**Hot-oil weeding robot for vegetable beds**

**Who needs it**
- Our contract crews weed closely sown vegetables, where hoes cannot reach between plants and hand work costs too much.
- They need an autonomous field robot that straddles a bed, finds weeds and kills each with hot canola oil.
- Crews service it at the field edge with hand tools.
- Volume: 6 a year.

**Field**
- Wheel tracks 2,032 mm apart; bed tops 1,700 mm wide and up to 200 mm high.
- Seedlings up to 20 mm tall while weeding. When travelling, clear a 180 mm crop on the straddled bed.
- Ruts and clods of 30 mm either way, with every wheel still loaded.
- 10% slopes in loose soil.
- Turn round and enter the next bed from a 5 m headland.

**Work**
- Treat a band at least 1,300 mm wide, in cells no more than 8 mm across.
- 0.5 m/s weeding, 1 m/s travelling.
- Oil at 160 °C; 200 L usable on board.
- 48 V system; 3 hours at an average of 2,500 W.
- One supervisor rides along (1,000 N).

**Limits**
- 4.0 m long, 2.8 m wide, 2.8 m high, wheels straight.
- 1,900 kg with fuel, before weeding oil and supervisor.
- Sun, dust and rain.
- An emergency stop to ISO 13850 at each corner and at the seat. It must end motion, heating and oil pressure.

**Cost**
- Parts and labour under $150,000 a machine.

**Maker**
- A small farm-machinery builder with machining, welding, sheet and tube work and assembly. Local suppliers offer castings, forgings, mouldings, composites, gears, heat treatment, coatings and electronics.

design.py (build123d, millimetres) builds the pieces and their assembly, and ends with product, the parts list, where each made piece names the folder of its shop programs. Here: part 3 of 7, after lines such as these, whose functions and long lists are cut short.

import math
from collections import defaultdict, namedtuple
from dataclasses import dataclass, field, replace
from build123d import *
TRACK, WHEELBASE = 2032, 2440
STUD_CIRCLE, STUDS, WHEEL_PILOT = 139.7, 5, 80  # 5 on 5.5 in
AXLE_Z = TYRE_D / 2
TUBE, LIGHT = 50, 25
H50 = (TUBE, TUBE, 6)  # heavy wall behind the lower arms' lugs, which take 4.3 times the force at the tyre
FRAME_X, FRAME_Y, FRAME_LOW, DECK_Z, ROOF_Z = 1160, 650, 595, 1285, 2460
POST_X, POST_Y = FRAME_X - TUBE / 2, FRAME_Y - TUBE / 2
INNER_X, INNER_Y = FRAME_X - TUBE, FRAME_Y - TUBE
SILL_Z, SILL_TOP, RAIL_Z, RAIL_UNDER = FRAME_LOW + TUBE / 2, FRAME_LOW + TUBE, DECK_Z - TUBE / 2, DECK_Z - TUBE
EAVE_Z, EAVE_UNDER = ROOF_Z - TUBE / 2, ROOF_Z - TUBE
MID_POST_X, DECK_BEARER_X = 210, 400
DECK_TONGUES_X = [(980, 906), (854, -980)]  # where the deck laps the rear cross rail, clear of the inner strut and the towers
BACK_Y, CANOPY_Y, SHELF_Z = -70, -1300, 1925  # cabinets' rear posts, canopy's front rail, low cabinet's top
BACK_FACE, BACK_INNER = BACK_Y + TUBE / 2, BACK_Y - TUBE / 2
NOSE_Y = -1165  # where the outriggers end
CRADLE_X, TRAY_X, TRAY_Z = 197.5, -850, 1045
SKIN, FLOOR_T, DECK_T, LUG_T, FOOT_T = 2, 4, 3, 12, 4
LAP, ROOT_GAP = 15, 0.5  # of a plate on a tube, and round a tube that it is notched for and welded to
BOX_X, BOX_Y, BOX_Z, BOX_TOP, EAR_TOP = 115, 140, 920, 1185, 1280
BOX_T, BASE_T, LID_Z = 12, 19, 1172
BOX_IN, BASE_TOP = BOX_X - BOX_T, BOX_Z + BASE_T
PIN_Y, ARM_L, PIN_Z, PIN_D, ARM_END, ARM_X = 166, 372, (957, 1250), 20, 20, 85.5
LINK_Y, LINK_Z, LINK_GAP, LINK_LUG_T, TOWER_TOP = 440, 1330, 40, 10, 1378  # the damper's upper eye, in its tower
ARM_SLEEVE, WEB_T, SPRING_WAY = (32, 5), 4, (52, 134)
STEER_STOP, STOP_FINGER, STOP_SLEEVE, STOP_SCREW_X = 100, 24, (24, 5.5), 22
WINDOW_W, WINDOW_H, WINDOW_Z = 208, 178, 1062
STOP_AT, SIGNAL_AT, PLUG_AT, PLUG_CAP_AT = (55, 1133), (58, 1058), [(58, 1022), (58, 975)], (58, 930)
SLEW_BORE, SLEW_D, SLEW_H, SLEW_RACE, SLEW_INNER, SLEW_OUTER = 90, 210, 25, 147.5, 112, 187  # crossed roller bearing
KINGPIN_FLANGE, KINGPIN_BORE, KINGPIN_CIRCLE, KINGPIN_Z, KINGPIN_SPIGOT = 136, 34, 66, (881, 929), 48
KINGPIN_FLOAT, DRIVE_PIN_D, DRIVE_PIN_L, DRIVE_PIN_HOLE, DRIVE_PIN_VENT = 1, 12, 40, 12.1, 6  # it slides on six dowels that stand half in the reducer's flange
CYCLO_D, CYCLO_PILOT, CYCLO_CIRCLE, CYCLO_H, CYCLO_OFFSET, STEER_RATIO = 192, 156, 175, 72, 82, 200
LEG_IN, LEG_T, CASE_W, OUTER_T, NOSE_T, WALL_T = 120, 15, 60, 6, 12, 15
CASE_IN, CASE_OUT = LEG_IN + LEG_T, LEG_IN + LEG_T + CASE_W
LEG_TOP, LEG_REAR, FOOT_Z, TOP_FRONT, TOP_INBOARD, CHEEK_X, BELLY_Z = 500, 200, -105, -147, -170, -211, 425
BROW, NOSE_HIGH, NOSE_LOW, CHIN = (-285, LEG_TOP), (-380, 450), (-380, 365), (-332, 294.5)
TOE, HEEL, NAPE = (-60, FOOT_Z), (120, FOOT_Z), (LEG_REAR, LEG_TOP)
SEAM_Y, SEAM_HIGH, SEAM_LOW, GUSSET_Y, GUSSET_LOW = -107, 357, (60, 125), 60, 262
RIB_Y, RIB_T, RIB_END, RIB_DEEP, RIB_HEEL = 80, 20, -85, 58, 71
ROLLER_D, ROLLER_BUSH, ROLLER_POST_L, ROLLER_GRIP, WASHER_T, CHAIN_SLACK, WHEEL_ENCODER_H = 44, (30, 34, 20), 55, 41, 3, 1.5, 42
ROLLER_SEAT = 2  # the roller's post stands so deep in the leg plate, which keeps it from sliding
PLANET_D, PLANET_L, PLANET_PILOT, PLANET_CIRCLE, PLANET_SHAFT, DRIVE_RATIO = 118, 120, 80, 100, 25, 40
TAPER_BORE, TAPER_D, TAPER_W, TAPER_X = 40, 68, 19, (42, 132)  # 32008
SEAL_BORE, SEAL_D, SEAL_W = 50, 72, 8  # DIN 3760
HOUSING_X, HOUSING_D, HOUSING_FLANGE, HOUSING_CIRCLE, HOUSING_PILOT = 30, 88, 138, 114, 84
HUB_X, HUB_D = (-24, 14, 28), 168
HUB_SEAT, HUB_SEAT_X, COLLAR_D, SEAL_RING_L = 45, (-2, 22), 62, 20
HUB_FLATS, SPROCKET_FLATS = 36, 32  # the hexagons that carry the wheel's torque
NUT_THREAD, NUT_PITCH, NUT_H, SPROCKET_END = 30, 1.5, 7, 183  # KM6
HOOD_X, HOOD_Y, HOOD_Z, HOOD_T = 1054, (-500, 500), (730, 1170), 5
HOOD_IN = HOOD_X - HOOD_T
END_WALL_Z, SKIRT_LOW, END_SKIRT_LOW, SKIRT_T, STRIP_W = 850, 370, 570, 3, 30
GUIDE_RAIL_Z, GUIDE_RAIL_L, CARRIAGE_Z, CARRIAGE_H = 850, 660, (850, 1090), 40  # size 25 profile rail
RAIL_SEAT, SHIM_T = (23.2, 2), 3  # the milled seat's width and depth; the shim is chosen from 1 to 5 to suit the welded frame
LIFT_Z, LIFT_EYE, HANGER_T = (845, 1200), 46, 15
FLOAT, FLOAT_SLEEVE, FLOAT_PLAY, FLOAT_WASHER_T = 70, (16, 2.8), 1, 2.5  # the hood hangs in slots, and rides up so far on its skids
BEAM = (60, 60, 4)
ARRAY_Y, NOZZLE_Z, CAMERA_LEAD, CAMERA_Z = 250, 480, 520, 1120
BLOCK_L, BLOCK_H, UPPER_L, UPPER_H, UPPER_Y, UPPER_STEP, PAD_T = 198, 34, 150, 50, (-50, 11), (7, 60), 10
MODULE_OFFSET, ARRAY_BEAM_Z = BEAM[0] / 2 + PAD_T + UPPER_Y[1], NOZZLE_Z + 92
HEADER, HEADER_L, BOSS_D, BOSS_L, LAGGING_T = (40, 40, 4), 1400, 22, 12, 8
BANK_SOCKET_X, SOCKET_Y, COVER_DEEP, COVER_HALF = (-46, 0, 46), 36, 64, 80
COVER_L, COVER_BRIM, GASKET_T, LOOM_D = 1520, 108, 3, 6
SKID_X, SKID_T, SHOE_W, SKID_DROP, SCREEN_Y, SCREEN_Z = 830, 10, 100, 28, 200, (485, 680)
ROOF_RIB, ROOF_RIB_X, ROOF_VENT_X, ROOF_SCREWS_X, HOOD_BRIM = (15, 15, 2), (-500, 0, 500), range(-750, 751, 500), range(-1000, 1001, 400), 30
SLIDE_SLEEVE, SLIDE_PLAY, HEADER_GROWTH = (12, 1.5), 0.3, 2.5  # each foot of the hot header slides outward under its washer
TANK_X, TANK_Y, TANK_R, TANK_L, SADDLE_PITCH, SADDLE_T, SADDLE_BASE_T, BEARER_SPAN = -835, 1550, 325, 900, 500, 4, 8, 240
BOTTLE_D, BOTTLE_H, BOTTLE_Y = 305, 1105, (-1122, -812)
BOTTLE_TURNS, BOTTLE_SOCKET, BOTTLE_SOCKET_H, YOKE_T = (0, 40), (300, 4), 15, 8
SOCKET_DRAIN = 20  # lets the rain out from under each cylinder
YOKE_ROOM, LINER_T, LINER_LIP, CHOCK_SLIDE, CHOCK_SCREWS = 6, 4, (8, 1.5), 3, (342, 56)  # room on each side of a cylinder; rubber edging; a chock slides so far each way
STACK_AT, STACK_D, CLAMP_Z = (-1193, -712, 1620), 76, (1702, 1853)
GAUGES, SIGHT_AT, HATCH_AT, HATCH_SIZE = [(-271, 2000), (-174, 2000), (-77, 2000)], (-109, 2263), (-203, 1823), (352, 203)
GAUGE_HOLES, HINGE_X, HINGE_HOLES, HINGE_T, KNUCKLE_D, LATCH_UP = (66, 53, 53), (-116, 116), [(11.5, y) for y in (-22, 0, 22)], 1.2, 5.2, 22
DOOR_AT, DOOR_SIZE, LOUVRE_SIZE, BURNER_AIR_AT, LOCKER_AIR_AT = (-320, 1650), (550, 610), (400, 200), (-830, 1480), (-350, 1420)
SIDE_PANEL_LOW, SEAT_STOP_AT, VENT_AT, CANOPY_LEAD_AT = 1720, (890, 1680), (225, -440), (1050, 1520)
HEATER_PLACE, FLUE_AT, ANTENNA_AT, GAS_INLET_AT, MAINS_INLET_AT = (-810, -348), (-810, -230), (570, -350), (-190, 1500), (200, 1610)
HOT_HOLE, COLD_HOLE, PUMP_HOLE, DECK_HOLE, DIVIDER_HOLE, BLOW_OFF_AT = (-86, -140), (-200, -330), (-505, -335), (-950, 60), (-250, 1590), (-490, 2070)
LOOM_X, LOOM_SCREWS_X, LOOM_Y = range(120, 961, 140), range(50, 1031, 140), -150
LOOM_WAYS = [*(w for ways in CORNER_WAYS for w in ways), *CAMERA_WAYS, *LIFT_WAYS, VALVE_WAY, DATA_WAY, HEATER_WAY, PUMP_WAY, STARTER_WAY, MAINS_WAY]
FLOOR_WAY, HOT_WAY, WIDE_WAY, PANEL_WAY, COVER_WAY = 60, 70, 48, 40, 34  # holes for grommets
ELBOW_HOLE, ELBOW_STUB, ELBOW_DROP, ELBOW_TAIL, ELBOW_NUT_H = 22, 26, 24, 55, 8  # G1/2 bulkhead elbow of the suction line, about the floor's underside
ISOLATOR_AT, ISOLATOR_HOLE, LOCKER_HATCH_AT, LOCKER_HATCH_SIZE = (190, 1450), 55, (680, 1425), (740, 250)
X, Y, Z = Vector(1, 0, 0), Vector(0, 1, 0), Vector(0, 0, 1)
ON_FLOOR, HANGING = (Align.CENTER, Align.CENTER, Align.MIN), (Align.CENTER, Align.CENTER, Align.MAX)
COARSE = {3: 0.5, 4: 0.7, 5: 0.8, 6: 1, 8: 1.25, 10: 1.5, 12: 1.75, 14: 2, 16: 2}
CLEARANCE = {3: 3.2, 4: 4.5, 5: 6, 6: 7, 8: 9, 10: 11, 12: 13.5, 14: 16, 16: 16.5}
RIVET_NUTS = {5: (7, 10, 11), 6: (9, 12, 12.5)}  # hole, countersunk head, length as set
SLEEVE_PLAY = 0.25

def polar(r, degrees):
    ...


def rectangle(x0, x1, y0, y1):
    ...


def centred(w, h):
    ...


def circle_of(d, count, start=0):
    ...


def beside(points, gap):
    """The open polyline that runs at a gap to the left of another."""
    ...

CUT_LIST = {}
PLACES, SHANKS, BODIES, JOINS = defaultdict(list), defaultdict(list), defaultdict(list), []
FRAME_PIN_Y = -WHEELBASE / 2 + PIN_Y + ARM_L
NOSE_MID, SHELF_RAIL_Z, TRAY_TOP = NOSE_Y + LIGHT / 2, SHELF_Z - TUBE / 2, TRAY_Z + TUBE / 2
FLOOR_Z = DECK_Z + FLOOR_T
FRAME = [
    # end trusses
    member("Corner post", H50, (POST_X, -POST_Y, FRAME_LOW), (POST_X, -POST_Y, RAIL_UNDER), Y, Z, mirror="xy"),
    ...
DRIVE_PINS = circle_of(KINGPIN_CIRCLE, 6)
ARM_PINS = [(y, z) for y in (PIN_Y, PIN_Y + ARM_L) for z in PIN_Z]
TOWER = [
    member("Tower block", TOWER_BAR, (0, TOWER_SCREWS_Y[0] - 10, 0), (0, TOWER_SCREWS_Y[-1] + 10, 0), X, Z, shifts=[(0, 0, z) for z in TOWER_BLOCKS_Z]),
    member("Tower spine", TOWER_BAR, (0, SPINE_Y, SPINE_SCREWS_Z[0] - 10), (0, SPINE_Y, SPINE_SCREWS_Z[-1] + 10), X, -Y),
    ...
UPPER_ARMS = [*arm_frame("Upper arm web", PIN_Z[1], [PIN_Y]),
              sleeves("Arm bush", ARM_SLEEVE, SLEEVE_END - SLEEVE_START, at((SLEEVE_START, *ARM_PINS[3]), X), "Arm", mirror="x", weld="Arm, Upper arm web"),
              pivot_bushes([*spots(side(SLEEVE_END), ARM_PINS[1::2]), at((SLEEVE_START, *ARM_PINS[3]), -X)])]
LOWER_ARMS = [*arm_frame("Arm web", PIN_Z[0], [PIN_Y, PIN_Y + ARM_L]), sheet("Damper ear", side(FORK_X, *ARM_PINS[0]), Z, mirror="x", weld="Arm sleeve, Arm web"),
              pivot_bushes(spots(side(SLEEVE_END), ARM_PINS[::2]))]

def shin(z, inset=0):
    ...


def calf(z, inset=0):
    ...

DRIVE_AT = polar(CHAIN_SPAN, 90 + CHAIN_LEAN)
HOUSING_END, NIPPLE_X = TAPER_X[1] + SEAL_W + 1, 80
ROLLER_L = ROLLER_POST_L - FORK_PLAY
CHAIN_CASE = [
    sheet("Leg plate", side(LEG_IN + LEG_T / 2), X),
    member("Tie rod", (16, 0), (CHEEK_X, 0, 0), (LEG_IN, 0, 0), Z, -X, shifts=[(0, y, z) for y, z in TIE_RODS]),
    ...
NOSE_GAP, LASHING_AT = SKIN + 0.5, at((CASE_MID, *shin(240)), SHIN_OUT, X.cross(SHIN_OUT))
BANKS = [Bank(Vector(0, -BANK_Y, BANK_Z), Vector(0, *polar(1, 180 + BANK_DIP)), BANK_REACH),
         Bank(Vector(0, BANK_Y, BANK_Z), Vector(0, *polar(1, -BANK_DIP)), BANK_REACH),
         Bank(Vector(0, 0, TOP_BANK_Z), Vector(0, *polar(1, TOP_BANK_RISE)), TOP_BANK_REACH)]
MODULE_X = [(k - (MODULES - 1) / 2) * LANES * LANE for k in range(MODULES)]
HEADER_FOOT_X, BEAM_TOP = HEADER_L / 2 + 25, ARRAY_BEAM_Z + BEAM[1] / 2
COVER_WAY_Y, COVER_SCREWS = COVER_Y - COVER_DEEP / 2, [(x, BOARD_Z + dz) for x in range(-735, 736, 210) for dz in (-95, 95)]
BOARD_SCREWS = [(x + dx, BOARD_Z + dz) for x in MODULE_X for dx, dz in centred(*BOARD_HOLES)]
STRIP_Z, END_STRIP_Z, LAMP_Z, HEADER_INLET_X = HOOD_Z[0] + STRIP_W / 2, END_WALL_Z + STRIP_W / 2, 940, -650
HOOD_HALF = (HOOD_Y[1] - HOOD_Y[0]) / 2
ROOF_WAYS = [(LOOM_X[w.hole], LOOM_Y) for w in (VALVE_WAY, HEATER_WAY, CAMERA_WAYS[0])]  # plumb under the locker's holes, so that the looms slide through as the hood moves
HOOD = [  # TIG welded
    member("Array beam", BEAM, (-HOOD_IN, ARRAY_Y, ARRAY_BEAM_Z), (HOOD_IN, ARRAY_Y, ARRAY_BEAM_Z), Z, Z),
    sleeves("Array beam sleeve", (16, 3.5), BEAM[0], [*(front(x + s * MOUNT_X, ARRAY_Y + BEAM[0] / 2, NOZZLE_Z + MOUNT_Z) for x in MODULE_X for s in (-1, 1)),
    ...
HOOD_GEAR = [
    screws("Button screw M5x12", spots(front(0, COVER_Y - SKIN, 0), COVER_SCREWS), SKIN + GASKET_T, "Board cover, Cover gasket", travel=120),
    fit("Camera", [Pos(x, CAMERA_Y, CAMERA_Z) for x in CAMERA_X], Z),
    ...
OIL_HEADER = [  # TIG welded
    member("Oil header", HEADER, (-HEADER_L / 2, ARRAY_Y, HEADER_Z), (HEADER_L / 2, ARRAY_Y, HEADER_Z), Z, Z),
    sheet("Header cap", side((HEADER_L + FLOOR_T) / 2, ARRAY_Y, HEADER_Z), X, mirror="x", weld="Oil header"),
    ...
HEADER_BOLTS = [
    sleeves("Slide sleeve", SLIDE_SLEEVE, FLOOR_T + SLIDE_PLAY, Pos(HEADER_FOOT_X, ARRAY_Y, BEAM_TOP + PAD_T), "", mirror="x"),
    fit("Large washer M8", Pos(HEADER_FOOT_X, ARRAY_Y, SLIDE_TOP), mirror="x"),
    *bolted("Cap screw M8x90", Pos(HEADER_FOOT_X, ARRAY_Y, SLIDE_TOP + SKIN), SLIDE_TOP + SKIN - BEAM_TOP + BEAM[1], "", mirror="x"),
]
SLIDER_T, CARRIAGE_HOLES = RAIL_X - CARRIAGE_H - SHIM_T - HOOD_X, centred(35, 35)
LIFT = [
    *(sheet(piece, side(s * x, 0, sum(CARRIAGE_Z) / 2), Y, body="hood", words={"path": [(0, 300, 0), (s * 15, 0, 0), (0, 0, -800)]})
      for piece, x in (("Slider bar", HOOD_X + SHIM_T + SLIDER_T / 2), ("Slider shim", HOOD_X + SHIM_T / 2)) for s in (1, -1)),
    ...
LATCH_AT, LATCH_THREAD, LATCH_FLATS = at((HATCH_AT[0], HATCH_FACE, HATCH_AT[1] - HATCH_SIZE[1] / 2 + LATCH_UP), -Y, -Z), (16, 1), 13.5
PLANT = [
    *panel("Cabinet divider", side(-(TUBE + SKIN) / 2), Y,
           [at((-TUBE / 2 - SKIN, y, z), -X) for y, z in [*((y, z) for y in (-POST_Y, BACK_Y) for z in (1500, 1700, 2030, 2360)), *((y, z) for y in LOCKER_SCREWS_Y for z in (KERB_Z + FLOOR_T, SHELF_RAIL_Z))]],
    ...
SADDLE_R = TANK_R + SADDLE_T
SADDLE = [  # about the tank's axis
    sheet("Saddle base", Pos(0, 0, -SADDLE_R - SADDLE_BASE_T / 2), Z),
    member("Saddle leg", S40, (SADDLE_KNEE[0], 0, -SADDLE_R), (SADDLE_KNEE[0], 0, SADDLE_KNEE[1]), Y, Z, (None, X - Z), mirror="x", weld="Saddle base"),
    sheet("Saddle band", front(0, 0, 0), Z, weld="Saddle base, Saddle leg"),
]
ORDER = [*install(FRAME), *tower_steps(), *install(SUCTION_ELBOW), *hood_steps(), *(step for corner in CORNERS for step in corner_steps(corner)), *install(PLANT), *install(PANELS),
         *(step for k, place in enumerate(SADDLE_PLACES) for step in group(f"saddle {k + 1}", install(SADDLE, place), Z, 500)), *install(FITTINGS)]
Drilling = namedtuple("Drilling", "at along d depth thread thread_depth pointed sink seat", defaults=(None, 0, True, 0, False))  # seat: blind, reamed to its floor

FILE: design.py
SINKS = {hole: head for hole, head, _ in RIVET_NUTS.values()}
POINT = 0.3  # length of a 118 degree drill's point, in diameters


def tap_drill(thread):
    return round(thread[0] - thread[1] + 0.001, 1)


def tapped(point, along, thread, depth, pointed=True):
    """A blind tapped hole, drilled two pitches deeper than its thread."""
    return Drilling(Vector(point), along, tap_drill(thread), round(depth + 2 * thread[1], 1), thread, depth, pointed)


SCREW_HOLES = {}

def screw_holes(piece, blank):
    """The drillings that the layout's screws, sleeves and rivet nuts ask of a piece, in its own coordinates."""
    box, found = blank.bounding_box(), {}
    for home in (p.inverse() for p in PLACES[piece]):
        for place, d, pitch, length, grip, is_tapped in SHANKS[piece]:
            axis = Plane(home * place)
            head, along = axis.origin, -axis.z_dir
            spans = [sorted(((lo - p) / w, (hi - p) / w)) if abs(w) > 1e-6 else (-math.inf, math.inf) if lo < p < hi else (0, 0) for lo, hi, p, w in zip(box.min, box.max, head, along)]
            enter, leave = max(s[0] for s in spans), min(s[1] for s in spans)
            start, end = (max(enter, grip), min(leave, length)) if is_tapped else (max(enter, min(0, grip)), min(leave, max(0, grip)))
            if end - start < 0.5:
                continue
            point, right_through = head + along * start, not is_tapped or leave < length + 4 * pitch + POINT * d
            if not pitch and is_tapped:
                hole = Drilling(point, along, d, round(end - start + 4, 2), pointed=False, seat=True)
            elif not pitch:
                hole = Drilling(point, along, d, round(end - start, 2), pointed=False, sink=SINKS.get(d, 0))
            elif not is_tapped:
                hole = Drilling(point, along, CLEARANCE[d], round(end - start, 2), pointed=False)
            elif right_through:
                hole = Drilling(point, along, tap_drill((d, pitch)), round(leave - start, 2), (d, pitch), round(leave - start, 2), False)
            else:
                hole = tapped(point, along, (d, pitch), math.ceil(length - start + 1.5 * pitch))
            found.setdefault(tuple(round(v + 0.013, 1) for v in point + along * (hole.depth / 2)), hole)
    SCREW_HOLES[piece] = list(found.values())
    return SCREW_HOLES[piece]


def drill(drillings):
    """Cuts drillings from the part being built. Threads are plain, at their major diameter."""
    alike = defaultdict(list)
    for h in drillings:
        alike[h[2:-1]].append(Location(Plane(h.at, z_dir=h.along)))
    for (d, depth, thread, thread_depth, pointed, sink), places in alike.items():
        with Locations(*places):
            if thread:
                Cylinder(thread[0] / 2, thread_depth, align=ON_FLOOR, mode=Mode.SUBTRACT)
            if depth > thread_depth:
                Cylinder(d / 2, depth, align=ON_FLOOR, mode=Mode.SUBTRACT)
            if sink:
                Cone(sink / 2, d / 2, (sink - d) / 2, align=ON_FLOOR, mode=Mode.SUBTRACT)
            if pointed:
                with Locations((0, 0, depth)):
                    Cone(d / 2, 0, POINT * d, align=ON_FLOOR, mode=Mode.SUBTRACT)


def outline_of(points, radius=0):
    """A polygon with rounded corners."""
    clockwise = sum(a[0] * b[1] - a[1] * b[0] for a, b in zip(points, [*points[1:], points[0]])) < 0
    with BuildSketch(mode=Mode.PRIVATE) as sketch:
        Polygon(*(points[::-1] if clockwise else points), align=None)
        if radius:
            fillet(sketch.vertices(), radius)
    return sketch.sketch


def stepped(steps, edge=0.0, inside=False):
    """Half the section (r, z) of diameters (d, from, to) in a row, with its sharp corners chamfered."""
    points, sign = [], -1 if inside else 1
    for k, (d, z0, z1) in enumerate(steps):
        for other, z, inward in ((k - 1, z0, 1), (k + 1, z1, -1)):
            proud = edge and (not 0 <= other < len(steps) or sign * (d - steps[other][0]) / 2 > edge)
            points += [(d / 2 - sign * edge, z), (d / 2, z + inward * edge)][::inward] if proud else [(d / 2, z)]
    return points


def turn(points, mode=Mode.ADD, radius=0):
    """Revolves a half section (r, z) about z, in the part being built."""
    revolve(Plane.XZ * outline_of(points, radius), Axis.Z, mode=mode)


def spindle(*steps, edge=0.0, mode=Mode.ADD):
    """Solid diameters (d, from, to) in a row along z, in the part being built."""
    turn([(0, steps[0][1]), *stepped(steps, edge, mode == Mode.SUBTRACT), (0, steps[-1][2])], mode)


def block(x0, x1, y0, y1, z0, z1, radius=0, mode=Mode.ADD):
    """A box with rounded upright edges, in the part being built."""
    extrude(Plane.XY.offset(z0) * outline_of(rectangle(x0, x1, y0, y1), radius), z1 - z0, mode=mode)


def boss(point, along, d, length, mode=Mode.ADD):
    with Locations(Location(Plane(point, z_dir=along))):
        Cylinder(d / 2, length, align=ON_FLOOR, mode=mode)


def hexagon(flats, z0, z1, mode=Mode.ADD, sides=6):
    extrude(Plane.XY.offset(z0) * outline_of(circle_of(flats / math.cos(math.pi / sides), sides)), z1 - z0, mode=mode)


def sawn(piece):
    """A length of tube or bar from the cut list, along z from 0."""
    section, length, mitres, _ = CUT_LIST[piece]
    w, wall = section[0], section[-1]
    with BuildPart() as part:
        with BuildSketch(Plane.XY.offset(-w)):
            if len(section) == 2:
                Circle(w / 2)
                if wall:
                    Circle(w / 2 - wall, mode=Mode.SUBTRACT)
            elif wall:
                RectangleRounded(w, section[1], wall + 1)
                RectangleRounded(w - 2 * wall, section[1] - 2 * wall, 1, mode=Mode.SUBTRACT)
            else:
                Rectangle(w, section[1])
        extrude(amount=length + 2 * w)
        for z, mitre, keep in zip((0, length), mitres, (Keep.TOP, Keep.BOTTOM)):
            split(bisect_by=Plane((0, 0, z), z_dir=(-math.tan(math.radians(mitre)), 0, 1)), keep=keep)
        drill(screw_holes(piece, part.part))
    return part.part


def plate(piece, t, outline, radius=2, holes=(), windows=()):
    """A flat piece about its middle plane. holes: (x, y, d); windows: outlines with rounded corners."""
    with BuildPart() as part:
        extrude(outline_of(outline, radius), t / 2, both=True)
        for x, y, d in holes:
            with Locations((x, y)):
                Cylinder(d / 2, t, mode=Mode.SUBTRACT)
        for window in windows:
            extrude(outline_of(window, 8), t / 2, both=True, mode=Mode.SUBTRACT)
        drill(screw_holes(piece, part.part))
    return part.part


FOLDS = {}


def folded(piece, t, line, width, radius=3, openings=()):
    """Sheet that lies to the left of a polyline, bent at its corners, about z = 0. openings: further drillings."""
    faces = line, beside(line, t)
    with BuildPart() as part:
        with BuildSketch() as section:
            add(outline_of([*faces[0], *faces[1][::-1]]))
            for k in range(1, len(line) - 1):
                turns_left = (Vector(line[k]) - Vector(line[k - 1])).cross(Vector(line[k + 1]) - Vector(line[k])).Z > 0
                for face, outside in zip(faces, (turns_left, not turns_left)):
                    fillet(section.vertices().sort_by_distance((*face[k], 0))[0], radius + t * outside)
        extrude(amount=width / 2, both=True)
        drill([*screw_holes(piece, part.part), *openings])
    FOLDS[piece] = (t, line, width, radius, [*SCREW_HOLES[piece], *openings])
    return part.part


# ================================================================ sawn pieces
def make_corner_post():
    return sawn("Corner post")


def make_sill():
    return sawn("Sill")


def make_mid_post():
    return sawn("Mid post")


def make_lug_rail():
    return sawn("Lug rail")


def make_arm_post():
    return sawn("Arm post")


def make_cross_rail():
    return sawn("Cross rail")


def make_upper_brace():
    return sawn("Upper brace")


def make_lower_brace():
    return sawn("Lower brace")


def make_knee_brace():
    return sawn("Knee brace")


def make_side_rail():
    return sawn("Side rail")


def make_locker_side_rail():
    return sawn("Locker side rail")


def make_guide_post():
    (wide, deep), length = RAIL_SEAT, CUT_LIST["Guide post"].length
    bar = sawn("Guide post")
    with BuildPart() as part:
        add(bar)
        block(-wide / 2, wide / 2, -LIGHT / 2, deep - LIGHT / 2, 0, length, mode=Mode.SUBTRACT)  # the rail's seat
    return part.part


def make_waist_bar():
    return sawn("Waist bar")


def make_long_diagonal():
    return sawn("Long diagonal")


def make_half_diagonal():
    return sawn("Half diagonal")


def make_star_post():
    return sawn("Star post")


def make_middle_rail():
    return sawn("Middle rail")


def make_deck_bearer():
    return sawn("Deck bearer")


def make_cabinet_front_post():
    return sawn("Cabinet front post")


def make_cabinet_rear_post():
    return sawn("Cabinet rear post")


def make_centre_front_post():
    return sawn("Centre front post")


def make_centre_rear_post():
    return sawn("Centre rear post")


def make_canopy_front_post():
    return sawn("Canopy front post")


def make_canopy_rear_post():
    return sawn("Canopy rear post")


def make_locker_kerb():
    return sawn("Locker kerb")


def make_divider_kerb():
    return sawn("Divider kerb")


def make_shelf_rail():
    return sawn("Shelf rail")


def make_cabinet_tie():
    return sawn("Cabinet tie")


def make_rear_eave():
    return sawn("Rear eave")


def make_right_eave():
    return sawn("Right eave")


def make_left_eave():
    return sawn("Left eave")


def make_front_eave():
    return sawn("Front eave")


def make_roof_tie():
    return sawn("Roof tie")


def make_canopy_side_rail():
    return sawn("Canopy side rail")


def make_canopy_front_rail():
    return sawn("Canopy front rail")


def make_canopy_strut():
    return sawn("Canopy strut")


def make_canopy_diagonal():
    return sawn("Canopy diagonal")


def make_raked_strut():
    return sawn("Raked strut")


def make_inner_strut():
    return sawn("Inner strut")


def make_rack_side():
    return sawn("Rack side")


def make_rack_brace():
    return sawn("Rack brace")


def make_rack_beam():
    return sawn("Rack beam")


def make_rack_tie():
    return sawn("Rack tie")


def make_tank_bearer():
    return sawn("Tank bearer")


def make_bearer_sleeve():
    return sawn("Bearer sleeve")


def make_outrigger():
    return sawn("Outrigger")


def make_cradle_rail():
    return sawn("Cradle rail")


def make_cradle_post():
    return sawn("Cradle post")


def make_cylinder_socket():
    return sawn("Cylinder socket")


def make_low_step():
    return sawn("Low step")


def make_tray_rail():
    return sawn("Tray rail")


def make_pedestal_rail():
    return sawn("Pedestal rail")


def make_inner_seat_brace():
    return sawn("Inner seat brace")


def make_outer_seat_brace():
    return sawn("Outer seat brace")


def make_inner_step_arm():
    return sawn("Inner step arm")


def make_outer_step_arm():
    return sawn("Outer step arm")


def make_step_post():
    return sawn("Step post")


def make_step_bar():
    return sawn("Step bar")


def make_step_stay():
    return sawn("Step stay")


def make_seat_riser():
    return sawn("Seat riser")


def make_seat_rail():
    return sawn("Seat rail")


def make_seat_rail_sleeve():
    return sawn("Seat rail sleeve")


def make_arm():
    return sawn("Arm")


def make_arm_sleeve():
    return sawn("Arm sleeve")


def make_arm_bush():
    return sawn("Arm bush")


def make_tower_block():
    return sawn("Tower block")


def make_tower_spine():
    return sawn("Tower spine")


def make_stop_sleeve():
    return sawn("Stop sleeve")


def make_tie_rod():
    return sawn("Tie rod")


def make_foot_wall():
    return sawn("Foot wall")


def make_front_wall():
    return sawn("Front wall")


def make_rear_wall():
    return sawn("Rear wall")


def make_head_wall():
    return sawn("Head wall")


def make_array_beam():
    return sawn("Array beam")


def make_array_beam_sleeve():
    return sawn("Array beam sleeve")


def make_camera_beam():
    return sawn("Camera beam")


def make_camera_beam_sleeve():
    return sawn("Camera beam sleeve")


def make_oil_header():
    return sawn("Oil header")


def make_header_boss():
    return sawn("Header boss")


def make_hood_earth_boss():
    return sawn("Hood earth boss")


def make_frame_earth_boss():
    return sawn("Frame earth boss")


def make_slide_sleeve():
    return sawn("Slide sleeve")


def make_float_sleeve():
    return sawn("Float sleeve")


def make_roof_rib():
    return sawn("Roof rib")


def make_saddle_leg():
    return sawn("Saddle leg")


# ================================================================ plates of the frame
FLOOR_Y, FLOOR_SEAM_X = (-POST_Y + 5, BACK_Y - 5), -TUBE / 2 - 6


def hatchway(middle, hatch):
    return [(middle[0] + x, middle[1] + z) for x, z in centred(hatch[0] - 50, hatch[1] - 50)]


def between_posts(x0, x1):
    """The two ends of a plate of the locker: tongues that reach between its posts to x0 and x1."""
    near, far, first, second = ROOT_GAP - INNER_Y, BACK_INNER - ROOT_GAP, TUBE / 2 + ROOT_GAP, INNER_X - ROOT_GAP
    return [(first, far), (x0, far), (x0, near), (first, near)], [(second, near), (x1, near), (x1, far), (second, far)]


def make_arm_lug():
    return plate("Arm lug", LUG_T, [(-FRAME_Y - FRAME_PIN_Y, -25), (-FRAME_Y - FRAME_PIN_Y, 25), (-14, 25), (-26, 12), (-26, -12), (-14, -25)], 1)


def make_link_lug():
    """About the upper arms' pin. It bears on the face and the underside of the cross rail, and stands on the lug rail."""
    (y0, z0), face, foot = ARM_PINS[3], WHEELBASE / 2 - FRAME_Y, PIN_Z[0] + TUBE / 2
    outline = [(face, RAIL_UNDER), (face, DECK_Z), (face - 6, DECK_Z + 6), (face - 6, TOWER_TOP), (LINK_Y + 12, TOWER_TOP), (LINK_Y - 30, LINK_Z + 12), (LINK_Y - 30, LINK_Z - 12),
               (LINK_Y + 22, DECK_Z - 7), (face - 75, RAIL_UNDER - 10), (face - 60, foot), (face + 40, foot), (face + 40, RAIL_UNDER)]
    return plate("Link lug", LINK_LUG_T, [(y - y0, z - z0) for y, z in outline], 3)


def make_lift_hanger():
    return plate("Lift hanger", HANGER_T, rectangle(-20, 20, -20, RAIL_UNDER - LIFT_Z[1]), 1)


def make_stack_bracket():
    rise = CLAMP_Z[1] - CLAMP_Z[0]
    return plate("Stack bracket", FLOOR_T, rectangle(-58, -FRAME_Y - STACK_AT[1], -90, rise + 18), holes=[(s * (STACK_D + 8) / 2, z, 9) for s in (-1, 1) for z in (0, rise)])


def make_tube_cap():
    return plate("Tube cap", SKIN, centred(LIGHT, TUBE), 4)


def make_post_cap():
    wall = H50[2]
    return plate("Post cap", wall, centred(TUBE - wall, TUBE - wall), 4, holes=[(0, 0, wall)])  # with a drain


def make_heater_floor():
    return plate("Heater floor", FLOOR_T, rectangle(-INNER_X + 6, FLOOR_SEAM_X, *FLOOR_Y), holes=[(*HOT_HOLE, HOT_WAY), (*COLD_HOLE, ELBOW_HOLE), (*PUMP_HOLE, FLOOR_WAY)])


def make_battery_floor():
    (inner, outer), (near, far) = between_posts(FLOOR_SEAM_X, INNER_X + LAP), FLOOR_Y
    outline = [*inner, (inner[0][0], near), (outer[0][0], near), *outer, (outer[0][0], far), (inner[0][0], far)]
    return plate("Battery floor", FLOOR_T, outline, holes=[(x, LOOM_Y, FLOOR_WAY) for x in LOOM_X])


LOOM_STRIP = rectangle(LOOM_SCREWS_X[0] - 12, LOOM_SCREWS_X[-1] + 12, LOOM_Y - 42, LOOM_Y + 42)


def make_loom_seal():
    """Rubber that closes the floor's holes round each cable; it is slit with a knife from each hole to its edge."""
    return plate("Loom seal", GASKET_T, LOOM_STRIP, 6, holes=[(LOOM_X[w.hole] + w.dx, LOOM_Y + w.dy, w.d) for w in LOOM_WAYS])


def make_loom_seal_plate():
    return plate("Loom seal plate", SKIN, LOOM_STRIP, 6, holes=[(x, LOOM_Y, FLOOR_WAY) for x in LOOM_X])


def make_gear_plate():
    low, notch, half, rail, top = DECK_Z - LAP, DECK_Z + ROOT_GAP, LIGHT / 2 + ROOT_GAP, INNER_X - ROOT_GAP, SHELF_Z - TUBE + LAP
    outline = [(TUBE / 2 - LAP, low), (DECK_BEARER_X - half, low), (DECK_BEARER_X - half, notch), (DECK_BEARER_X + half, notch), (DECK_BEARER_X + half, low),
               (rail, low), (rail, notch), (INNER_X + LAP, notch), (INNER_X + LAP, top), (TUBE / 2 - LAP, top)]
    return plate("Gear plate", DECK_T, outline, 4, holes=[(*ISOLATOR_AT, ISOLATOR_HOLE)], windows=[hatchway(LOCKER_HATCH_AT, LOCKER_HATCH_SIZE)])


def make_rear_deck():
    """Stood on for service, so every edge is welded: tongues lap the middle rail and the cross rail, and it butts against the gear plate."""
    half, near, far, first, second = INNER_X + 20, BACK_FACE + DECK_T, INNER_Y - 20, -INNER_X + 6, FLOOR_SEAM_X
    outline = [(-half, near), (first, near), (first, BACK_FACE - LAP), (second, BACK_FACE - LAP), (second, near), (half, near),
               (half, far), *(p for a, b in DECK_TONGUES_X for p in ((a, far), (a, INNER_Y + LAP), (b, INNER_Y + LAP), (b, far))), (-half, far)]
    return plate("Rear deck", DECK_T, outline, holes=[(*DECK_HOLE, PANEL_WAY)])


def make_cradle_floor():
    w, rear, post = CRADLE_X - LIGHT / 2 - 5, -FRAME_Y - BOTTLE_Y[0] - 5, NOSE_Y + LIGHT - BOTTLE_Y[0] + 6
    return plate("Cradle floor", FLOOR_T, [(CRADLE_X, rear), (-CRADLE_X, rear), (-CRADLE_X, post), (-w, post), (-w, -60), (-80, -168), (80, -168), (w, -60), (w, post), (CRADLE_X, post)], 4,
                 holes=[(0, y - BOTTLE_Y[0], SOCKET_DRAIN) for y in BOTTLE_Y])


YOKE_R, CHOCK_R, CHOCK_HALF = BOTTLE_D / 2 + YOKE_ROOM, BOTTLE_D / 2 + LINER_T, (BOTTLE_Y[1] - BOTTLE_Y[0]) / 2


def make_cylinder_yoke():
    """A fork about the rear cylinder's axis, with flared prongs; the cylinder goes in from the front, and its strap draws it against the liner."""
    face, post, wide, tip, flare = -FRAME_Y - BOTTLE_Y[1], MID_POST_X - TUBE / 2, 220, -210, 12
    with BuildPart() as part:
        with BuildSketch():
            add(outline_of([(post, face + 40), (-post, face + 40), (-post, face), (-wide, face), (-wide, tip), (wide, tip), (wide, face), (post, face)], 3))
            with Locations((0, tip + LINER_T - YOKE_ROOM)):
                SlotCenterToCenter(-2 * tip, 2 * YOKE_R, rotation=90, mode=Mode.SUBTRACT)
            add(outline_of([(-YOKE_R - flare, tip), (YOKE_R + flare, tip), (YOKE_R, tip + flare), (-YOKE_R, tip + flare)]), mode=Mode.SUBTRACT)
        extrude(amount=YOKE_T / 2, both=True)
        drill(screw_holes("Cylinder yoke", part.part))
    return part.part


def make_cylinder_chock():
    """A wedge for the waist between the cylinders; two of them make the front cylinder's vee, and stay clear of the rear one."""
    with BuildPart() as part:
        with BuildSketch():
            add(outline_of(rectangle(65, CRADLE_X - LIGHT / 2 - 1, -45, 45), 3))
            for y, r in ((-CHOCK_HALF, CHOCK_R), (CHOCK_HALF, YOKE_R)):
                with Locations((0, y)):
                    Circle(r, mode=Mode.SUBTRACT)
            with Locations(*centred(*CHOCK_SCREWS)[1:3]):
                SlotCenterToCenter(2 * CHOCK_SLIDE, CLEARANCE[8], rotation=90, mode=Mode.SUBTRACT)
        extrude(amount=YOKE_T / 2, both=True)
        drill(screw_holes("Cylinder chock", part.part))
    return part.part


def make_generator_tray():
    return plate("Generator tray", DECK_T, centred(480, 444), 6)


# ================================================================ panels
PANEL_LOW, PANEL_HIGH = FLOOR_Z + 2, ROOF_Z - 18


def make_cabinet_front_panel():
    notches = [(-6, 1735), (-26, 1735), (-26, 1815), (-6, 1815), (-6, EAVE_UNDER - 6), (-31, EAVE_UNDER - 6), (-31, PANEL_HIGH)]  # round the canopy's strut and rail
    return plate("Cabinet front panel", SKIN, [(6 - POST_X, PANEL_LOW), (-6, PANEL_LOW), *notches, (6 - POST_X, PANEL_HIGH)],
                 holes=[(*GAS_INLET_AT, PANEL_WAY), (*SIGHT_AT, 53), *((*p, d) for p, d in zip(GAUGES, GAUGE_HOLES))], windows=[hatchway(HATCH_AT, (HATCH_SIZE[0], HATCH_SIZE[1] + 38))])


def make_cabinet_hatch():
    with BuildPart() as part:
        add(plate("Cabinet hatch", SKIN, centred(*HATCH_SIZE), 4))
        with BuildSketch(Pos(0, LATCH_UP - HATCH_SIZE[1] / 2)):  # the latch's hole, with two flats
            Circle(LATCH_THREAD[0] / 2 + 0.1)
            Rectangle(LATCH_FLATS + 0.2, 2 * LATCH_THREAD[0], mode=Mode.INTERSECT)
        extrude(amount=SKIN, both=True, mode=Mode.SUBTRACT)
    return part.part


def make_hinge_packer():
    return plate("Hinge packer", SKIN, rectangle(-20, -3, -30, 30))


def make_service_door():
    return plate("Service door", SKIN, centred(*DOOR_SIZE), 4)


def make_cabinet_side_panel():
    return plate("Cabinet side panel", SKIN, rectangle(-POST_Y + 2, BACK_FACE - 8, SIDE_PANEL_LOW, PANEL_HIGH))


def make_cabinet_rear_panel():
    return plate("Cabinet rear panel", SKIN, [(-POST_X + 2, PANEL_LOW), (-2, PANEL_LOW), (-2, PANEL_HIGH), (-INNER_X + 4, PANEL_HIGH), (-INNER_X + 4, 2030), (-POST_X + 2, 2030)],
                 holes=[(*BLOW_OFF_AT, WIDE_WAY)], windows=[hatchway(DOOR_AT, DOOR_SIZE), hatchway(BURNER_AIR_AT, LOUVRE_SIZE)])


def make_cabinet_divider():
    return plate("Cabinet divider", SKIN, rectangle(-FRAME_Y + 8, BACK_FACE - 8, PANEL_LOW, EAVE_UNDER - 6), holes=[(*DIVIDER_HOLE, PANEL_WAY)])


def make_locker_front_panel():
    top, waist, lap = SHELF_RAIL_Z - 2, 1650, 22
    return plate("Locker front panel", SKIN, [(0, PANEL_LOW), (POST_X - 3, PANEL_LOW), (POST_X - 3, waist), (POST_X - lap, waist), (POST_X - lap, top), (lap, top), (lap, waist), (0, waist)],
                 holes=[(*SEAT_STOP_AT, 22.5), (*CANOPY_LEAD_AT, PANEL_WAY), (*MAINS_INLET_AT, PANEL_WAY)])


def make_locker_side_panel():
    return plate("Locker side panel", SKIN, rectangle(-FRAME_Y + 8, BACK_FACE - 8, RAIL_Z - LAP, SHELF_Z - 8), windows=[hatchway(LOCKER_AIR_AT, LOUVRE_SIZE)])


def make_locker_hatch():
    return plate("Locker hatch", SKIN, centred(*LOCKER_HATCH_SIZE), 4)


def make_locker_shelf():
    (inner, outer), step = between_posts(-LAP, POST_X + LAP), 540  # the step clears the canopy's diagonal
    outline = [*inner, (inner[0][0], -INNER_Y - 8), (step, -INNER_Y - 8), (step, -FRAME_Y), (outer[0][0], -FRAME_Y), *outer, (outer[0][0], BACK_FACE), (inner[0][0], BACK_FACE)]
    return plate("Locker shelf", DECK_T, outline, holes=[(*VENT_AT, 200)])


def make_cabinet_roof():
    return plate("Cabinet roof", SKIN, rectangle(-FRAME_X, -TUBE / 2 - 1, -FRAME_Y, BACK_FACE), 4, holes=[(*FLUE_AT, 130)])


def make_canopy_roof():
    return plate("Canopy roof", SKIN, rectangle(-TUBE / 2, FRAME_X, CANOPY_Y - TUBE / 2, BACK_FACE), 4, holes=[(*ANTENNA_AT, 20)])


def make_saddle_base():
    return plate("Saddle base", SADDLE_BASE_T, centred(520, TUBE), 3)


def make_saddle_band():
    wrap, tail = 55, 12
    end = Vector(polar(SADDLE_R, wrap - 90)) + Vector(polar(tail, wrap))
    return folded("Saddle band", SADDLE_T, [(-end.X, end.Y), (0, -SADDLE_R / math.cos(math.radians(wrap))), (end.X, end.Y)], TUBE, TANK_R)


# ================================================================ steering box
def make_box_base():
    return plate("Box base", BASE_T, centred(2 * BOX_IN, 2 * BOX_Y), 1, holes=[(0, 0, CYCLO_PILOT)])


def make_box_side():
    lug, top, ear = PIN_Y + 24, BOX_TOP - BOX_Z, EAR_TOP - BOX_Z
    window = [(y, WINDOW_Z - BOX_Z + z) for y, z in centred(WINDOW_W - 36, WINDOW_H - 36)]
    return plate("Box side", BOX_T, [(-BOX_Y, 0), (BOX_Y + 10, 0), (lug, 20), (lug, 54), (BOX_Y + 4, 80), (BOX_Y + 4, 285), (lug, 312), (lug, ear), (-58, ear), (-BOX_Y, top)], 3,
                 windows=[window, [(-100, top + 3), (40, top + 3), (65, ear - 28), (-45, ear - 28)]])


def make_box_back():
    return plate("Box back", BOX_T, rectangle(-BOX_IN, BOX_IN, 0, LID_Z - BOX_T / 2 - BASE_TOP), 1)


def make_box_lid():
    return plate("Box lid", BOX_T, centred(2 * BOX_IN, 2 * BOX_Y), 1)


def make_box_front():
    return plate("Box front", SKIN, rectangle(-BOX_X, BOX_X, 0, BOX_TOP - BOX_Z - 4), holes=[(x, z - BOX_Z, 22.5) for x, z in [STOP_AT, SIGNAL_AT, *PLUG_AT]])  # IEC 60947-5-1 panel holes


def make_window_cover():
    return plate("Window cover", SKIN, centred(WINDOW_W, WINDOW_H), 8)


WEB_X, WEB_Y = ARM_X - LIGHT / 2, (ARM_SLEEVE[0] / 2, ARM_L - ARM_SLEEVE[0] / 2)


def make_arm_web():
    return plate("Arm web", WEB_T, rectangle(-WEB_X, WEB_X, *WEB_Y), 4)


def make_upper_arm_web():
    """Side loads at the tyre shear it to and fro, so the root of its fork is a full round."""
    (half, start), corner = SPRING_WAY, 4
    with BuildPart() as part:
        add(plate("Upper arm web", WEB_T, rectangle(-WEB_X, WEB_X, *WEB_Y), corner))
        with BuildSketch(Pos(0, ARM_L)):  # forked round the spring and its tower
            SlotOverall(2 * (ARM_L - start), 2 * half, rotation=90)
        extrude(amount=WEB_T, both=True, mode=Mode.SUBTRACT)
        fillet(part.edges(Select.LAST).filter_by(Axis.Z).group_by(Axis.Y)[-1], corner)
    return part.part


def make_damper_ear():
    """About the box's lower pin; it sits on that pin's sleeve and on the web."""
    return plate("Damper ear", LINK_LUG_T, [(8, WEB_T / 2), (66, WEB_T / 2), (52, 50), (38, 62), (18, 60), (-10, 24), (-10, 6)], 3, holes=[(0, 0, ARM_SLEEVE[0])])


def make_steering_stop():
    wide, finger, low = STOP_SCREW_X + 14, STOP_FINGER / 2, AXLE_Z + LEG_TOP + LEG_T + 2 - BOX_Z
    half = [(finger, low), (finger, -4), (wide, -4), (wide, BASE_T + 1)]
    return plate("Steering stop", BOX_T, [*half, *((-x, z) for x, z in half[::-1])], 3)


FIT, PLATE_FIT = 0.04, 0.1  # off a pilot in a turned bore, and off one in a milled plate
CONE_PRESS, CONE_SLIDE, CUP_PRESS, HUB_PRESS = 0.015, 0.015, 0.025, 0.04  # ground seats: 40 m5, 40 g6, 68 N6 and 45 r6
DOWEL_PRESS = 0.025  # 12 m6 in N7
KINGPIN_L = KINGPIN_Z[1] - KINGPIN_Z[0]
KINGPIN_OUTSIDE = [(SLEW_BORE - PLATE_FIT, 0, 9), (KINGPIN_FLANGE, 9, 14), (SLEW_BORE - FIT, 14, KINGPIN_L), (KINGPIN_SPIGOT - FIT, KINGPIN_L, KINGPIN_L + 5)]
KINGPIN_INSIDE = [(KINGPIN_BORE, 0, KINGPIN_OUTSIDE[-1][2])]
DRIVE_PIN_SEATS = [Drilling(Vector(*p, KINGPIN_L), -Z, DRIVE_PIN_HOLE, DRIVE_PIN_L / 2, seat=True) for p in DRIVE_PINS]  # reamed; their floors keep the dowels in
LEAD_IN = 0.8


def make_kingpin():
    with BuildPart() as part:
        spindle(*KINGPIN_OUTSIDE, edge=LEAD_IN)
        spindle(*KINGPIN_INSIDE, edge=LEAD_IN, mode=Mode.SUBTRACT)
        _, low, high = KINGPIN_OUTSIDE[1]
        SCREW_HOLES["Kingpin"] = [*(h._replace(at=Vector(h.at.X, h.at.Y, low), depth=high - low) for h in screw_holes("Kingpin", part.part)),
                                  *(Drilling(Vector(p), Z, DRIVE_PIN_VENT, KINGPIN_L - DRIVE_PIN_L / 2, pointed=False) for p in DRIVE_PINS)]
        drill(SCREW_HOLES["Kingpin"] + DRIVE_PIN_SEATS)
    return part.part


PIVOT_PIN = (PIN_D - FIT, PLATE_FIT - 2 * BOX_X, -PLATE_FIT)  # 20 f8, a little shorter than its fork is wide


def make_pivot_pin():
    with BuildPart() as part:
        spindle(PIVOT_PIN, edge=1)
        drill(screw_holes("Pivot pin", part.part))
    return part.part

# ================================================================ leg
def make_leg_plate():
    """It serves left and right, so the four holes for the roller's post have a seat in both faces."""
    blank = plate("Leg plate", LEG_T, [NAPE, BROW, NOSE_HIGH, NOSE_LOW, TOE, HEEL], 4, holes=[(0, 0, HOUSING_PILOT), (*DRIVE_AT, PLANET_PILOT)])
    seat_d, thread_l, holes, seats = ROLLER_BUSH[0] - FIT + PLATE_FIT, LEG_T - 2 * ROLLER_SEAT, [], []
    for h in SCREW_HOLES["Leg plate"]:
        if h.thread == (12, COARSE[12]):
            seats += [Drilling(h.at, h.along, seat_d, ROLLER_SEAT, pointed=False), Drilling(h.at + h.along * LEG_T, h.along * -1, seat_d, ROLLER_SEAT, pointed=False)]
            h = h._replace(at=h.at + h.along * ROLLER_SEAT, depth=thread_l, thread_depth=thread_l)
        holes.append(h)
    SCREW_HOLES["Leg plate"] = holes + seats
    with BuildPart() as part:
        add(blank)
        drill(seats)
    return part.part


def make_top_plate():
    return plate("Top plate", LEG_T, rectangle(TOP_INBOARD, CASE_OUT + OUTER_T, TOP_FRONT, LEG_REAR), 4, holes=[(0, 0, SLEW_BORE)])


def make_leg_rib():
    with BuildPart() as part:
        with BuildSketch() as outline:
            Polygon((RIB_END, 0), (RIB_END, -RIB_DEEP), (-RIB_END, -RIB_DEEP), (LEG_IN - 25, -RIB_HEEL), (LEG_IN, -RIB_HEEL), (LEG_IN, 0), align=None)
            knee, *corners = outline.vertices().sort_by_distance((-RIB_END, -RIB_DEEP, 0))
            fillet(corners, 2)
            fillet(outline.vertices().sort_by_distance(knee)[0], 10)
        extrude(amount=RIB_T / 2, both=True)
        drill(screw_holes("Leg rib", part.part))
    return part.part


def make_nose_plate():
    return plate("Nose plate", NOSE_T, [(SEAM_Y, LEG_TOP), BROW, NOSE_HIGH, NOSE_LOW, shin(GUSSET_LOW), (SEAM_Y, SEAM_HIGH)], 4, holes=[(*DRIVE_AT, 40)])


def make_gusset_plate():
    return plate("Gusset plate", OUTER_T, [NAPE, (GUSSET_Y, LEG_TOP), (148, GUSSET_LOW), calf(GUSSET_LOW)], 3)


def make_hub_plate():
    return plate("Hub plate", OUTER_T, [calf(SEAM_LOW[1]), SEAM_LOW, shin(5), TOE, HEEL], 4, holes=[(0, 0, 24)])


def inset(outline, gap=0.5):
    """An anticlockwise outline, drawn in by the gap of a seam."""
    return beside([outline[-1], *outline, outline[0]], gap)[1:-1]


def make_front_chain_cover():
    return plate("Front chain cover", SKIN, inset([(SEAM_Y, SEAM_HIGH), shin(GUSSET_LOW), shin(5), SEAM_LOW]))


def make_rear_chain_cover():
    return plate("Rear chain cover", SKIN, inset([(GUSSET_Y, LEG_TOP), (SEAM_Y, LEG_TOP), (SEAM_Y, SEAM_HIGH), SEAM_LOW, calf(SEAM_LOW[1]), calf(GUSSET_LOW), (148, GUSSET_LOW)]))


NOSE_LINE = beside([(TOP_FRONT - 1, LEG_TOP), BROW, NOSE_HIGH, NOSE_LOW, CHIN], -NOSE_GAP)
BELLY_LINE = [(CHIN[0] + 1, CHIN[1]), (-125, BELLY_Z), (LEG_REAR - 2, BELLY_Z), (LEG_REAR - 2, LEG_TOP - 1)]


def make_housing_nose():
    return folded("Housing nose", SKIN, NOSE_LINE, CASE_OUT - 1 - CHEEK_X)


def make_housing_belly():
    return folded("Housing belly", SKIN, BELLY_LINE, LEG_IN - 1 - CHEEK_X)


def make_housing_cheek():
    return plate("Housing cheek", SKIN, [*NOSE_LINE[1:], *BELLY_LINE[1:3], (LEG_REAR - 2, NOSE_LINE[0][1])], 4)


def make_housing_strip():
    half = (TOP_INBOARD - 1 - CHEEK_X) / 2
    return plate("Housing strip", SKIN, rectangle(-half, half, TOP_FRONT, LEG_REAR - 4), 1)


HOUSING_OUTSIDE = [(HOUSING_D, HOUSING_X, LEG_IN - 12), (HOUSING_FLANGE, LEG_IN - 12, LEG_IN), (HOUSING_PILOT - PLATE_FIT, LEG_IN, HOUSING_END)]
HOUSING_INSIDE = [(SEAL_D, HOUSING_X, HOUSING_X + SEAL_W + 1), (TAPER_D - CUP_PRESS, HOUSING_X + SEAL_W + 1, TAPER_X[0] + TAPER_W),
                  (TAPER_D - 7, TAPER_X[0] + TAPER_W, TAPER_X[1] - TAPER_W), (TAPER_D - CUP_PRESS, TAPER_X[1] - TAPER_W, TAPER_X[1]), (SEAL_D, TAPER_X[1], HOUSING_END)]


def make_hub_housing():
    with BuildPart() as part:
        spindle(*HOUSING_OUTSIDE, edge=LEAD_IN)
        spindle(*HOUSING_INSIDE, edge=LEAD_IN, mode=Mode.SUBTRACT)
        screw_holes("Hub housing", part.part).append(Drilling(Vector(-HOUSING_D / 2, 0, NIPPLE_X), X, tap_drill((6, 1)), 15, (6, 1), 8))  # for the grease nipple
        drill(SCREW_HOLES["Hub housing"])
    return part.part


RELIEF_D, RELIEF_W = 27.6, 3
AXLE_THREADS = [(HUB_X[0] - 10, HUB_X[0] + 3), (SPROCKET_END - 3, SPROCKET_END + 10)]
SLIDE_END = TAPER_X[1] + SEAL_RING_L - 1
AXLE_OUTSIDE = [(NUT_THREAD, *AXLE_THREADS[0]), (HUB_FLATS + 5, AXLE_THREADS[0][1], HUB_SEAT_X[0] + 1), (HUB_SEAT + HUB_PRESS, HUB_SEAT_X[0] + 1, HUB_SEAT_X[1]),
                (COLLAR_D, HUB_SEAT_X[1], HOUSING_X - 1), (SEAL_BORE, HOUSING_X - 1, TAPER_X[0]), (TAPER_BORE + CONE_PRESS, TAPER_X[0], TAPER_X[0] + TAPER_W),
                (TAPER_BORE - CONE_SLIDE, TAPER_X[0] + TAPER_W, SLIDE_END), (SPROCKET_FLATS + 4.5, SLIDE_END, AXLE_THREADS[1][0]), (NUT_THREAD, *AXLE_THREADS[1]),
                (12, AXLE_THREADS[1][1], CASE_OUT + OUTER_T + 21)]
AXLE_RELIEFS = [AXLE_THREADS[0][1] - RELIEF_W, AXLE_THREADS[1][0]]
AXLE_HEXAGONS = [(flats - PLATE_FIT, *AXLE_OUTSIDE[k][1:]) for flats, k in ((HUB_FLATS, 1), (SPROCKET_FLATS, 7))]


def make_axle():
    with BuildPart() as part:
        spindle(*AXLE_OUTSIDE, edge=1)
        for z in AXLE_RELIEFS:
            turn(rectangle(RELIEF_D / 2, NUT_THREAD / 2, z, z + RELIEF_W), Mode.SUBTRACT)
        for flats, z0, z1 in AXLE_HEXAGONS:
            with BuildSketch(Plane.XY.offset(z0)):
                Circle(SEAL_BORE)
                RegularPolygon(flats / 2, 6, major_radius=False, mode=Mode.SUBTRACT)
            extrude(amount=z1 - z0, mode=Mode.SUBTRACT)
    return part.part


HUB_OUTSIDE = [(WHEEL_PILOT - 0.1, HUB_X[0], HUB_X[1]), (HUB_D, HUB_X[1], HUB_X[2])]
HUB_INSIDE = [(HUB_FLATS + 0.5, HUB_X[0], HUB_SEAT_X[0]), (HUB_SEAT, *HUB_SEAT_X), (COLLAR_D + 1, HUB_SEAT_X[1], HUB_X[2])]


def make_wheel_hub():
    with BuildPart() as part:
        spindle(*HUB_OUTSIDE, edge=LEAD_IN)
        spindle(*HUB_INSIDE, edge=LEAD_IN, mode=Mode.SUBTRACT)
        hexagon(HUB_FLATS, HUB_X[0], HUB_X[2], Mode.SUBTRACT)
        flange = HUB_X[2] - HUB_X[1]
        SCREW_HOLES["Wheel hub"] = [h._replace(depth=flange, thread_depth=flange, pointed=False) for h in screw_holes("Wheel hub", part.part)]
        drill(SCREW_HOLES["Wheel hub"])
    return part.part


SPACER_X = TAPER_X[0] + TAPER_W, TAPER_X[1] - TAPER_W
SPACER_OUTSIDE, SPACER_INSIDE = [(TAPER_BORE + 8, *SPACER_X)], [(TAPER_BORE + 0.3, *SPACER_X)]
ROLLER_OUTSIDE, ROLLER_INSIDE = [(ROLLER_D, 0, ROLLER_L)], [(ROLLER_BUSH[1], 0, ROLLER_L)]
POST_OUTSIDE = [(ROLLER_BUSH[0] - FIT, -ROLLER_SEAT, ROLLER_POST_L), (ROLLER_D - 6, ROLLER_POST_L, ROLLER_POST_L + WASHER_T)]
POST_INSIDE = [(CLEARANCE[12], -ROLLER_SEAT, ROLLER_GRIP), (20, ROLLER_GRIP, ROLLER_POST_L + WASHER_T)]
SMALL_EDGE = 0.5


def turned_sleeve(outside, inside):
    with BuildPart() as part:
        spindle(*outside, edge=SMALL_EDGE)
        spindle(*inside, edge=SMALL_EDGE, mode=Mode.SUBTRACT)
    return part.part


def make_bearing_spacer():
    return turned_sleeve(SPACER_OUTSIDE, SPACER_INSIDE)


def make_tension_roller():
    return turned_sleeve(ROLLER_OUTSIDE, ROLLER_INSIDE)


def make_roller_post():
    return turned_sleeve(POST_OUTSIDE, POST_INSIDE)


# ================================================================ hood and spray array
HOOD_H, END_WALL_H = HOOD_Z[1] - HOOD_Z[0], HOOD_Z[1] - END_WALL_Z


def make_hood_side():
    tongue = ARRAY_BEAM_Z - 42 - HOOD_Z[0]  # carries the array beam
    outline = [(HOOD_Y[0], 0), (ARRAY_Y - 130, 0), (ARRAY_Y - 50, tongue), (ARRAY_Y + 50, tongue), (ARRAY_Y + 130, 0), (HOOD_Y[1], 0), (HOOD_Y[1], HOOD_H), (HOOD_Y[0], HOOD_H)]
    with BuildPart() as part:
        add(plate("Hood side", HOOD_T, outline, 3))
        with BuildSketch(Pos(BACK_Y, LIFT_Z[0] - HOOD_Z[0] - FLOAT / 2)):  # the lift's slot
            SlotOverall(FLOAT + FLOAT_SLEEVE[0], FLOAT_SLEEVE[0] + FLOAT_PLAY, rotation=90)
        extrude(amount=HOOD_T, both=True, mode=Mode.SUBTRACT)
    return part.part


def make_hood_roof():
    """It keeps the sun off the cameras' strip; the blocks' heat leaves by louvres that look to the rear."""
    return plate("Hood roof", SKIN, rectangle(1 - HOOD_X, HOOD_X - 1, *HOOD_Y), 4, holes=[(*HOT_HOLE, HOT_WAY), *((*p, WIDE_WAY) for p in ROOF_WAYS)],
                 windows=[hatchway((x, ARRAY_Y), LOUVRE_SIZE) for x in ROOF_VENT_X])


def make_hood_front():
    return folded("Hood front", SKIN, [(HOOD_BRIM, END_WALL_H), (0, END_WALL_H), (0, 0)], 2 * HOOD_IN)


def make_hood_back():
    clinched = [Drilling(Vector(0, z - END_WALL_Z, x), -X, d, SKIN, pointed=False) for d, points in ((4.2, BOARD_SCREWS), (6.4, COVER_SCREWS)) for x, z in points]
    return folded("Hood back", SKIN, [(0, 0), (0, END_WALL_H), (-HOOD_BRIM, END_WALL_H)], 2 * HOOD_IN, openings=clinched)


def make_board_cover():
    deep, half, brim = COVER_DEEP, COVER_HALF, COVER_BRIM
    ways = [Drilling(Vector(-deep / 2, s * half, x + dx), Y * -s, COVER_WAY, SKIN, pointed=False) for x in MODULE_X for s, dx in [(1, 0), *((-1, dx) for dx in BANK_SOCKET_X)]]
    return folded("Board cover", SKIN, [(-SKIN, brim), (-SKIN, half), (-deep, half), (-deep, -half), (-SKIN, -half), (-SKIN, -brim)], COVER_L, openings=ways)


def make_board_cover_end():
    return plate("Board cover end", HOOD_T, rectangle(-COVER_DEEP - 3, 0, -COVER_BRIM, COVER_BRIM))


def make_cover_gasket():
    return plate("Cover gasket", GASKET_T, centred(COVER_L + 24, 2 * COVER_BRIM), windows=[centred(COVER_L - 20, 2 * COVER_HALF)])


SOLE = [(SCREEN_Y, 0), (SCREEN_Y - 70, HOOD_T - SKID_DROP), (70 - SCREEN_Y, HOOD_T - SKID_DROP), (-SCREEN_Y, 0)]  # about the middle of the nozzle face


def make_skid():
    top, seat, half = SCREEN_Z[1] - NOZZLE_Z, BEAM_TOP - BEAM[1] - NOZZLE_Z, BEAM[0] / 2 + SLEEVE_PLAY
    return plate("Skid", SKID_T, [*SOLE, (-SCREEN_Y, top), (-half, top), (-half, seat), (half, seat), (half, top), (SCREEN_Y, top)], HOOD_T)


def make_skid_shoe():
    return folded("Skid shoe", HOOD_T, SOLE, SHOE_W, 1.5 * HOOD_T)


def make_wind_screen():
    low, high = SCREEN_Z
    return folded("Wind screen", SKIN, [(20, high), (0, high), (0, low), (20, low)], 2 * SKID_X + 30)


SLIDER_OUTLINE = centred(56, CARRIAGE_Z[1] - CARRIAGE_Z[0] + 60)


def make_slider_bar():
    return plate("Slider bar", SLIDER_T, SLIDER_OUTLINE, 4)


def make_slider_shim():
    return plate("Slider shim", SHIM_T, SLIDER_OUTLINE, 4)


def make_side_skirt():
    return plate("Side skirt", SKIRT_T, rectangle(-HOOD_HALF, HOOD_HALF, SKIRT_LOW - STRIP_Z, STRIP_W / 2))


def make_end_skirt():
    return plate("End skirt", SKIRT_T, rectangle(-HOOD_X, HOOD_X, END_SKIRT_LOW - END_STRIP_Z, STRIP_W / 2))


def make_side_skirt_strip():
    return plate("Side skirt strip", SKIN, centred(2 * HOOD_HALF, STRIP_W))


def make_end_skirt_strip():
    return plate("End skirt strip", SKIN, centred(2 * HOOD_X, STRIP_W))


def make_header_cap():
    return plate("Header cap", FLOOR_T, centred(HEADER[0] - 2, HEADER[1] - 2), 4)


def make_header_foot():
    with BuildPart() as part:
        with BuildSketch():
            add(outline_of(rectangle(-55, 16, -26, 26), 4))
            with Locations((-HEADER_GROWTH / 2, 0)):
                SlotCenterToCenter(HEADER_GROWTH, SLIDE_SLEEVE[0] + 2 * SLIDE_PLAY, mode=Mode.SUBTRACT)
        extrude(amount=FLOOR_T / 2, both=True)
        drill(screw_holes("Header foot", part.part))
    return part.part


def bank_face(bank, z):
    """The point (y, z) of a bank's face at a height."""
    middle = bank.root + bank.out * bank.reach
    return middle.Y - (z - middle.Z) * bank.out.Z / bank.out.Y, z


GAPS = [bank_face(BANKS[2], z)[0] - bank_face(BANKS[1], z)[0] for z in (0, BLOCK_H)]
VALVE_BLOCK_SECTION = [bank_face(BANKS[0], 0), bank_face(BANKS[1], 0), bank_face(BANKS[1], BLOCK_H * GAPS[0] / (GAPS[0] - GAPS[1])), bank_face(BANKS[2], BLOCK_H), bank_face(BANKS[0], BLOCK_H)]
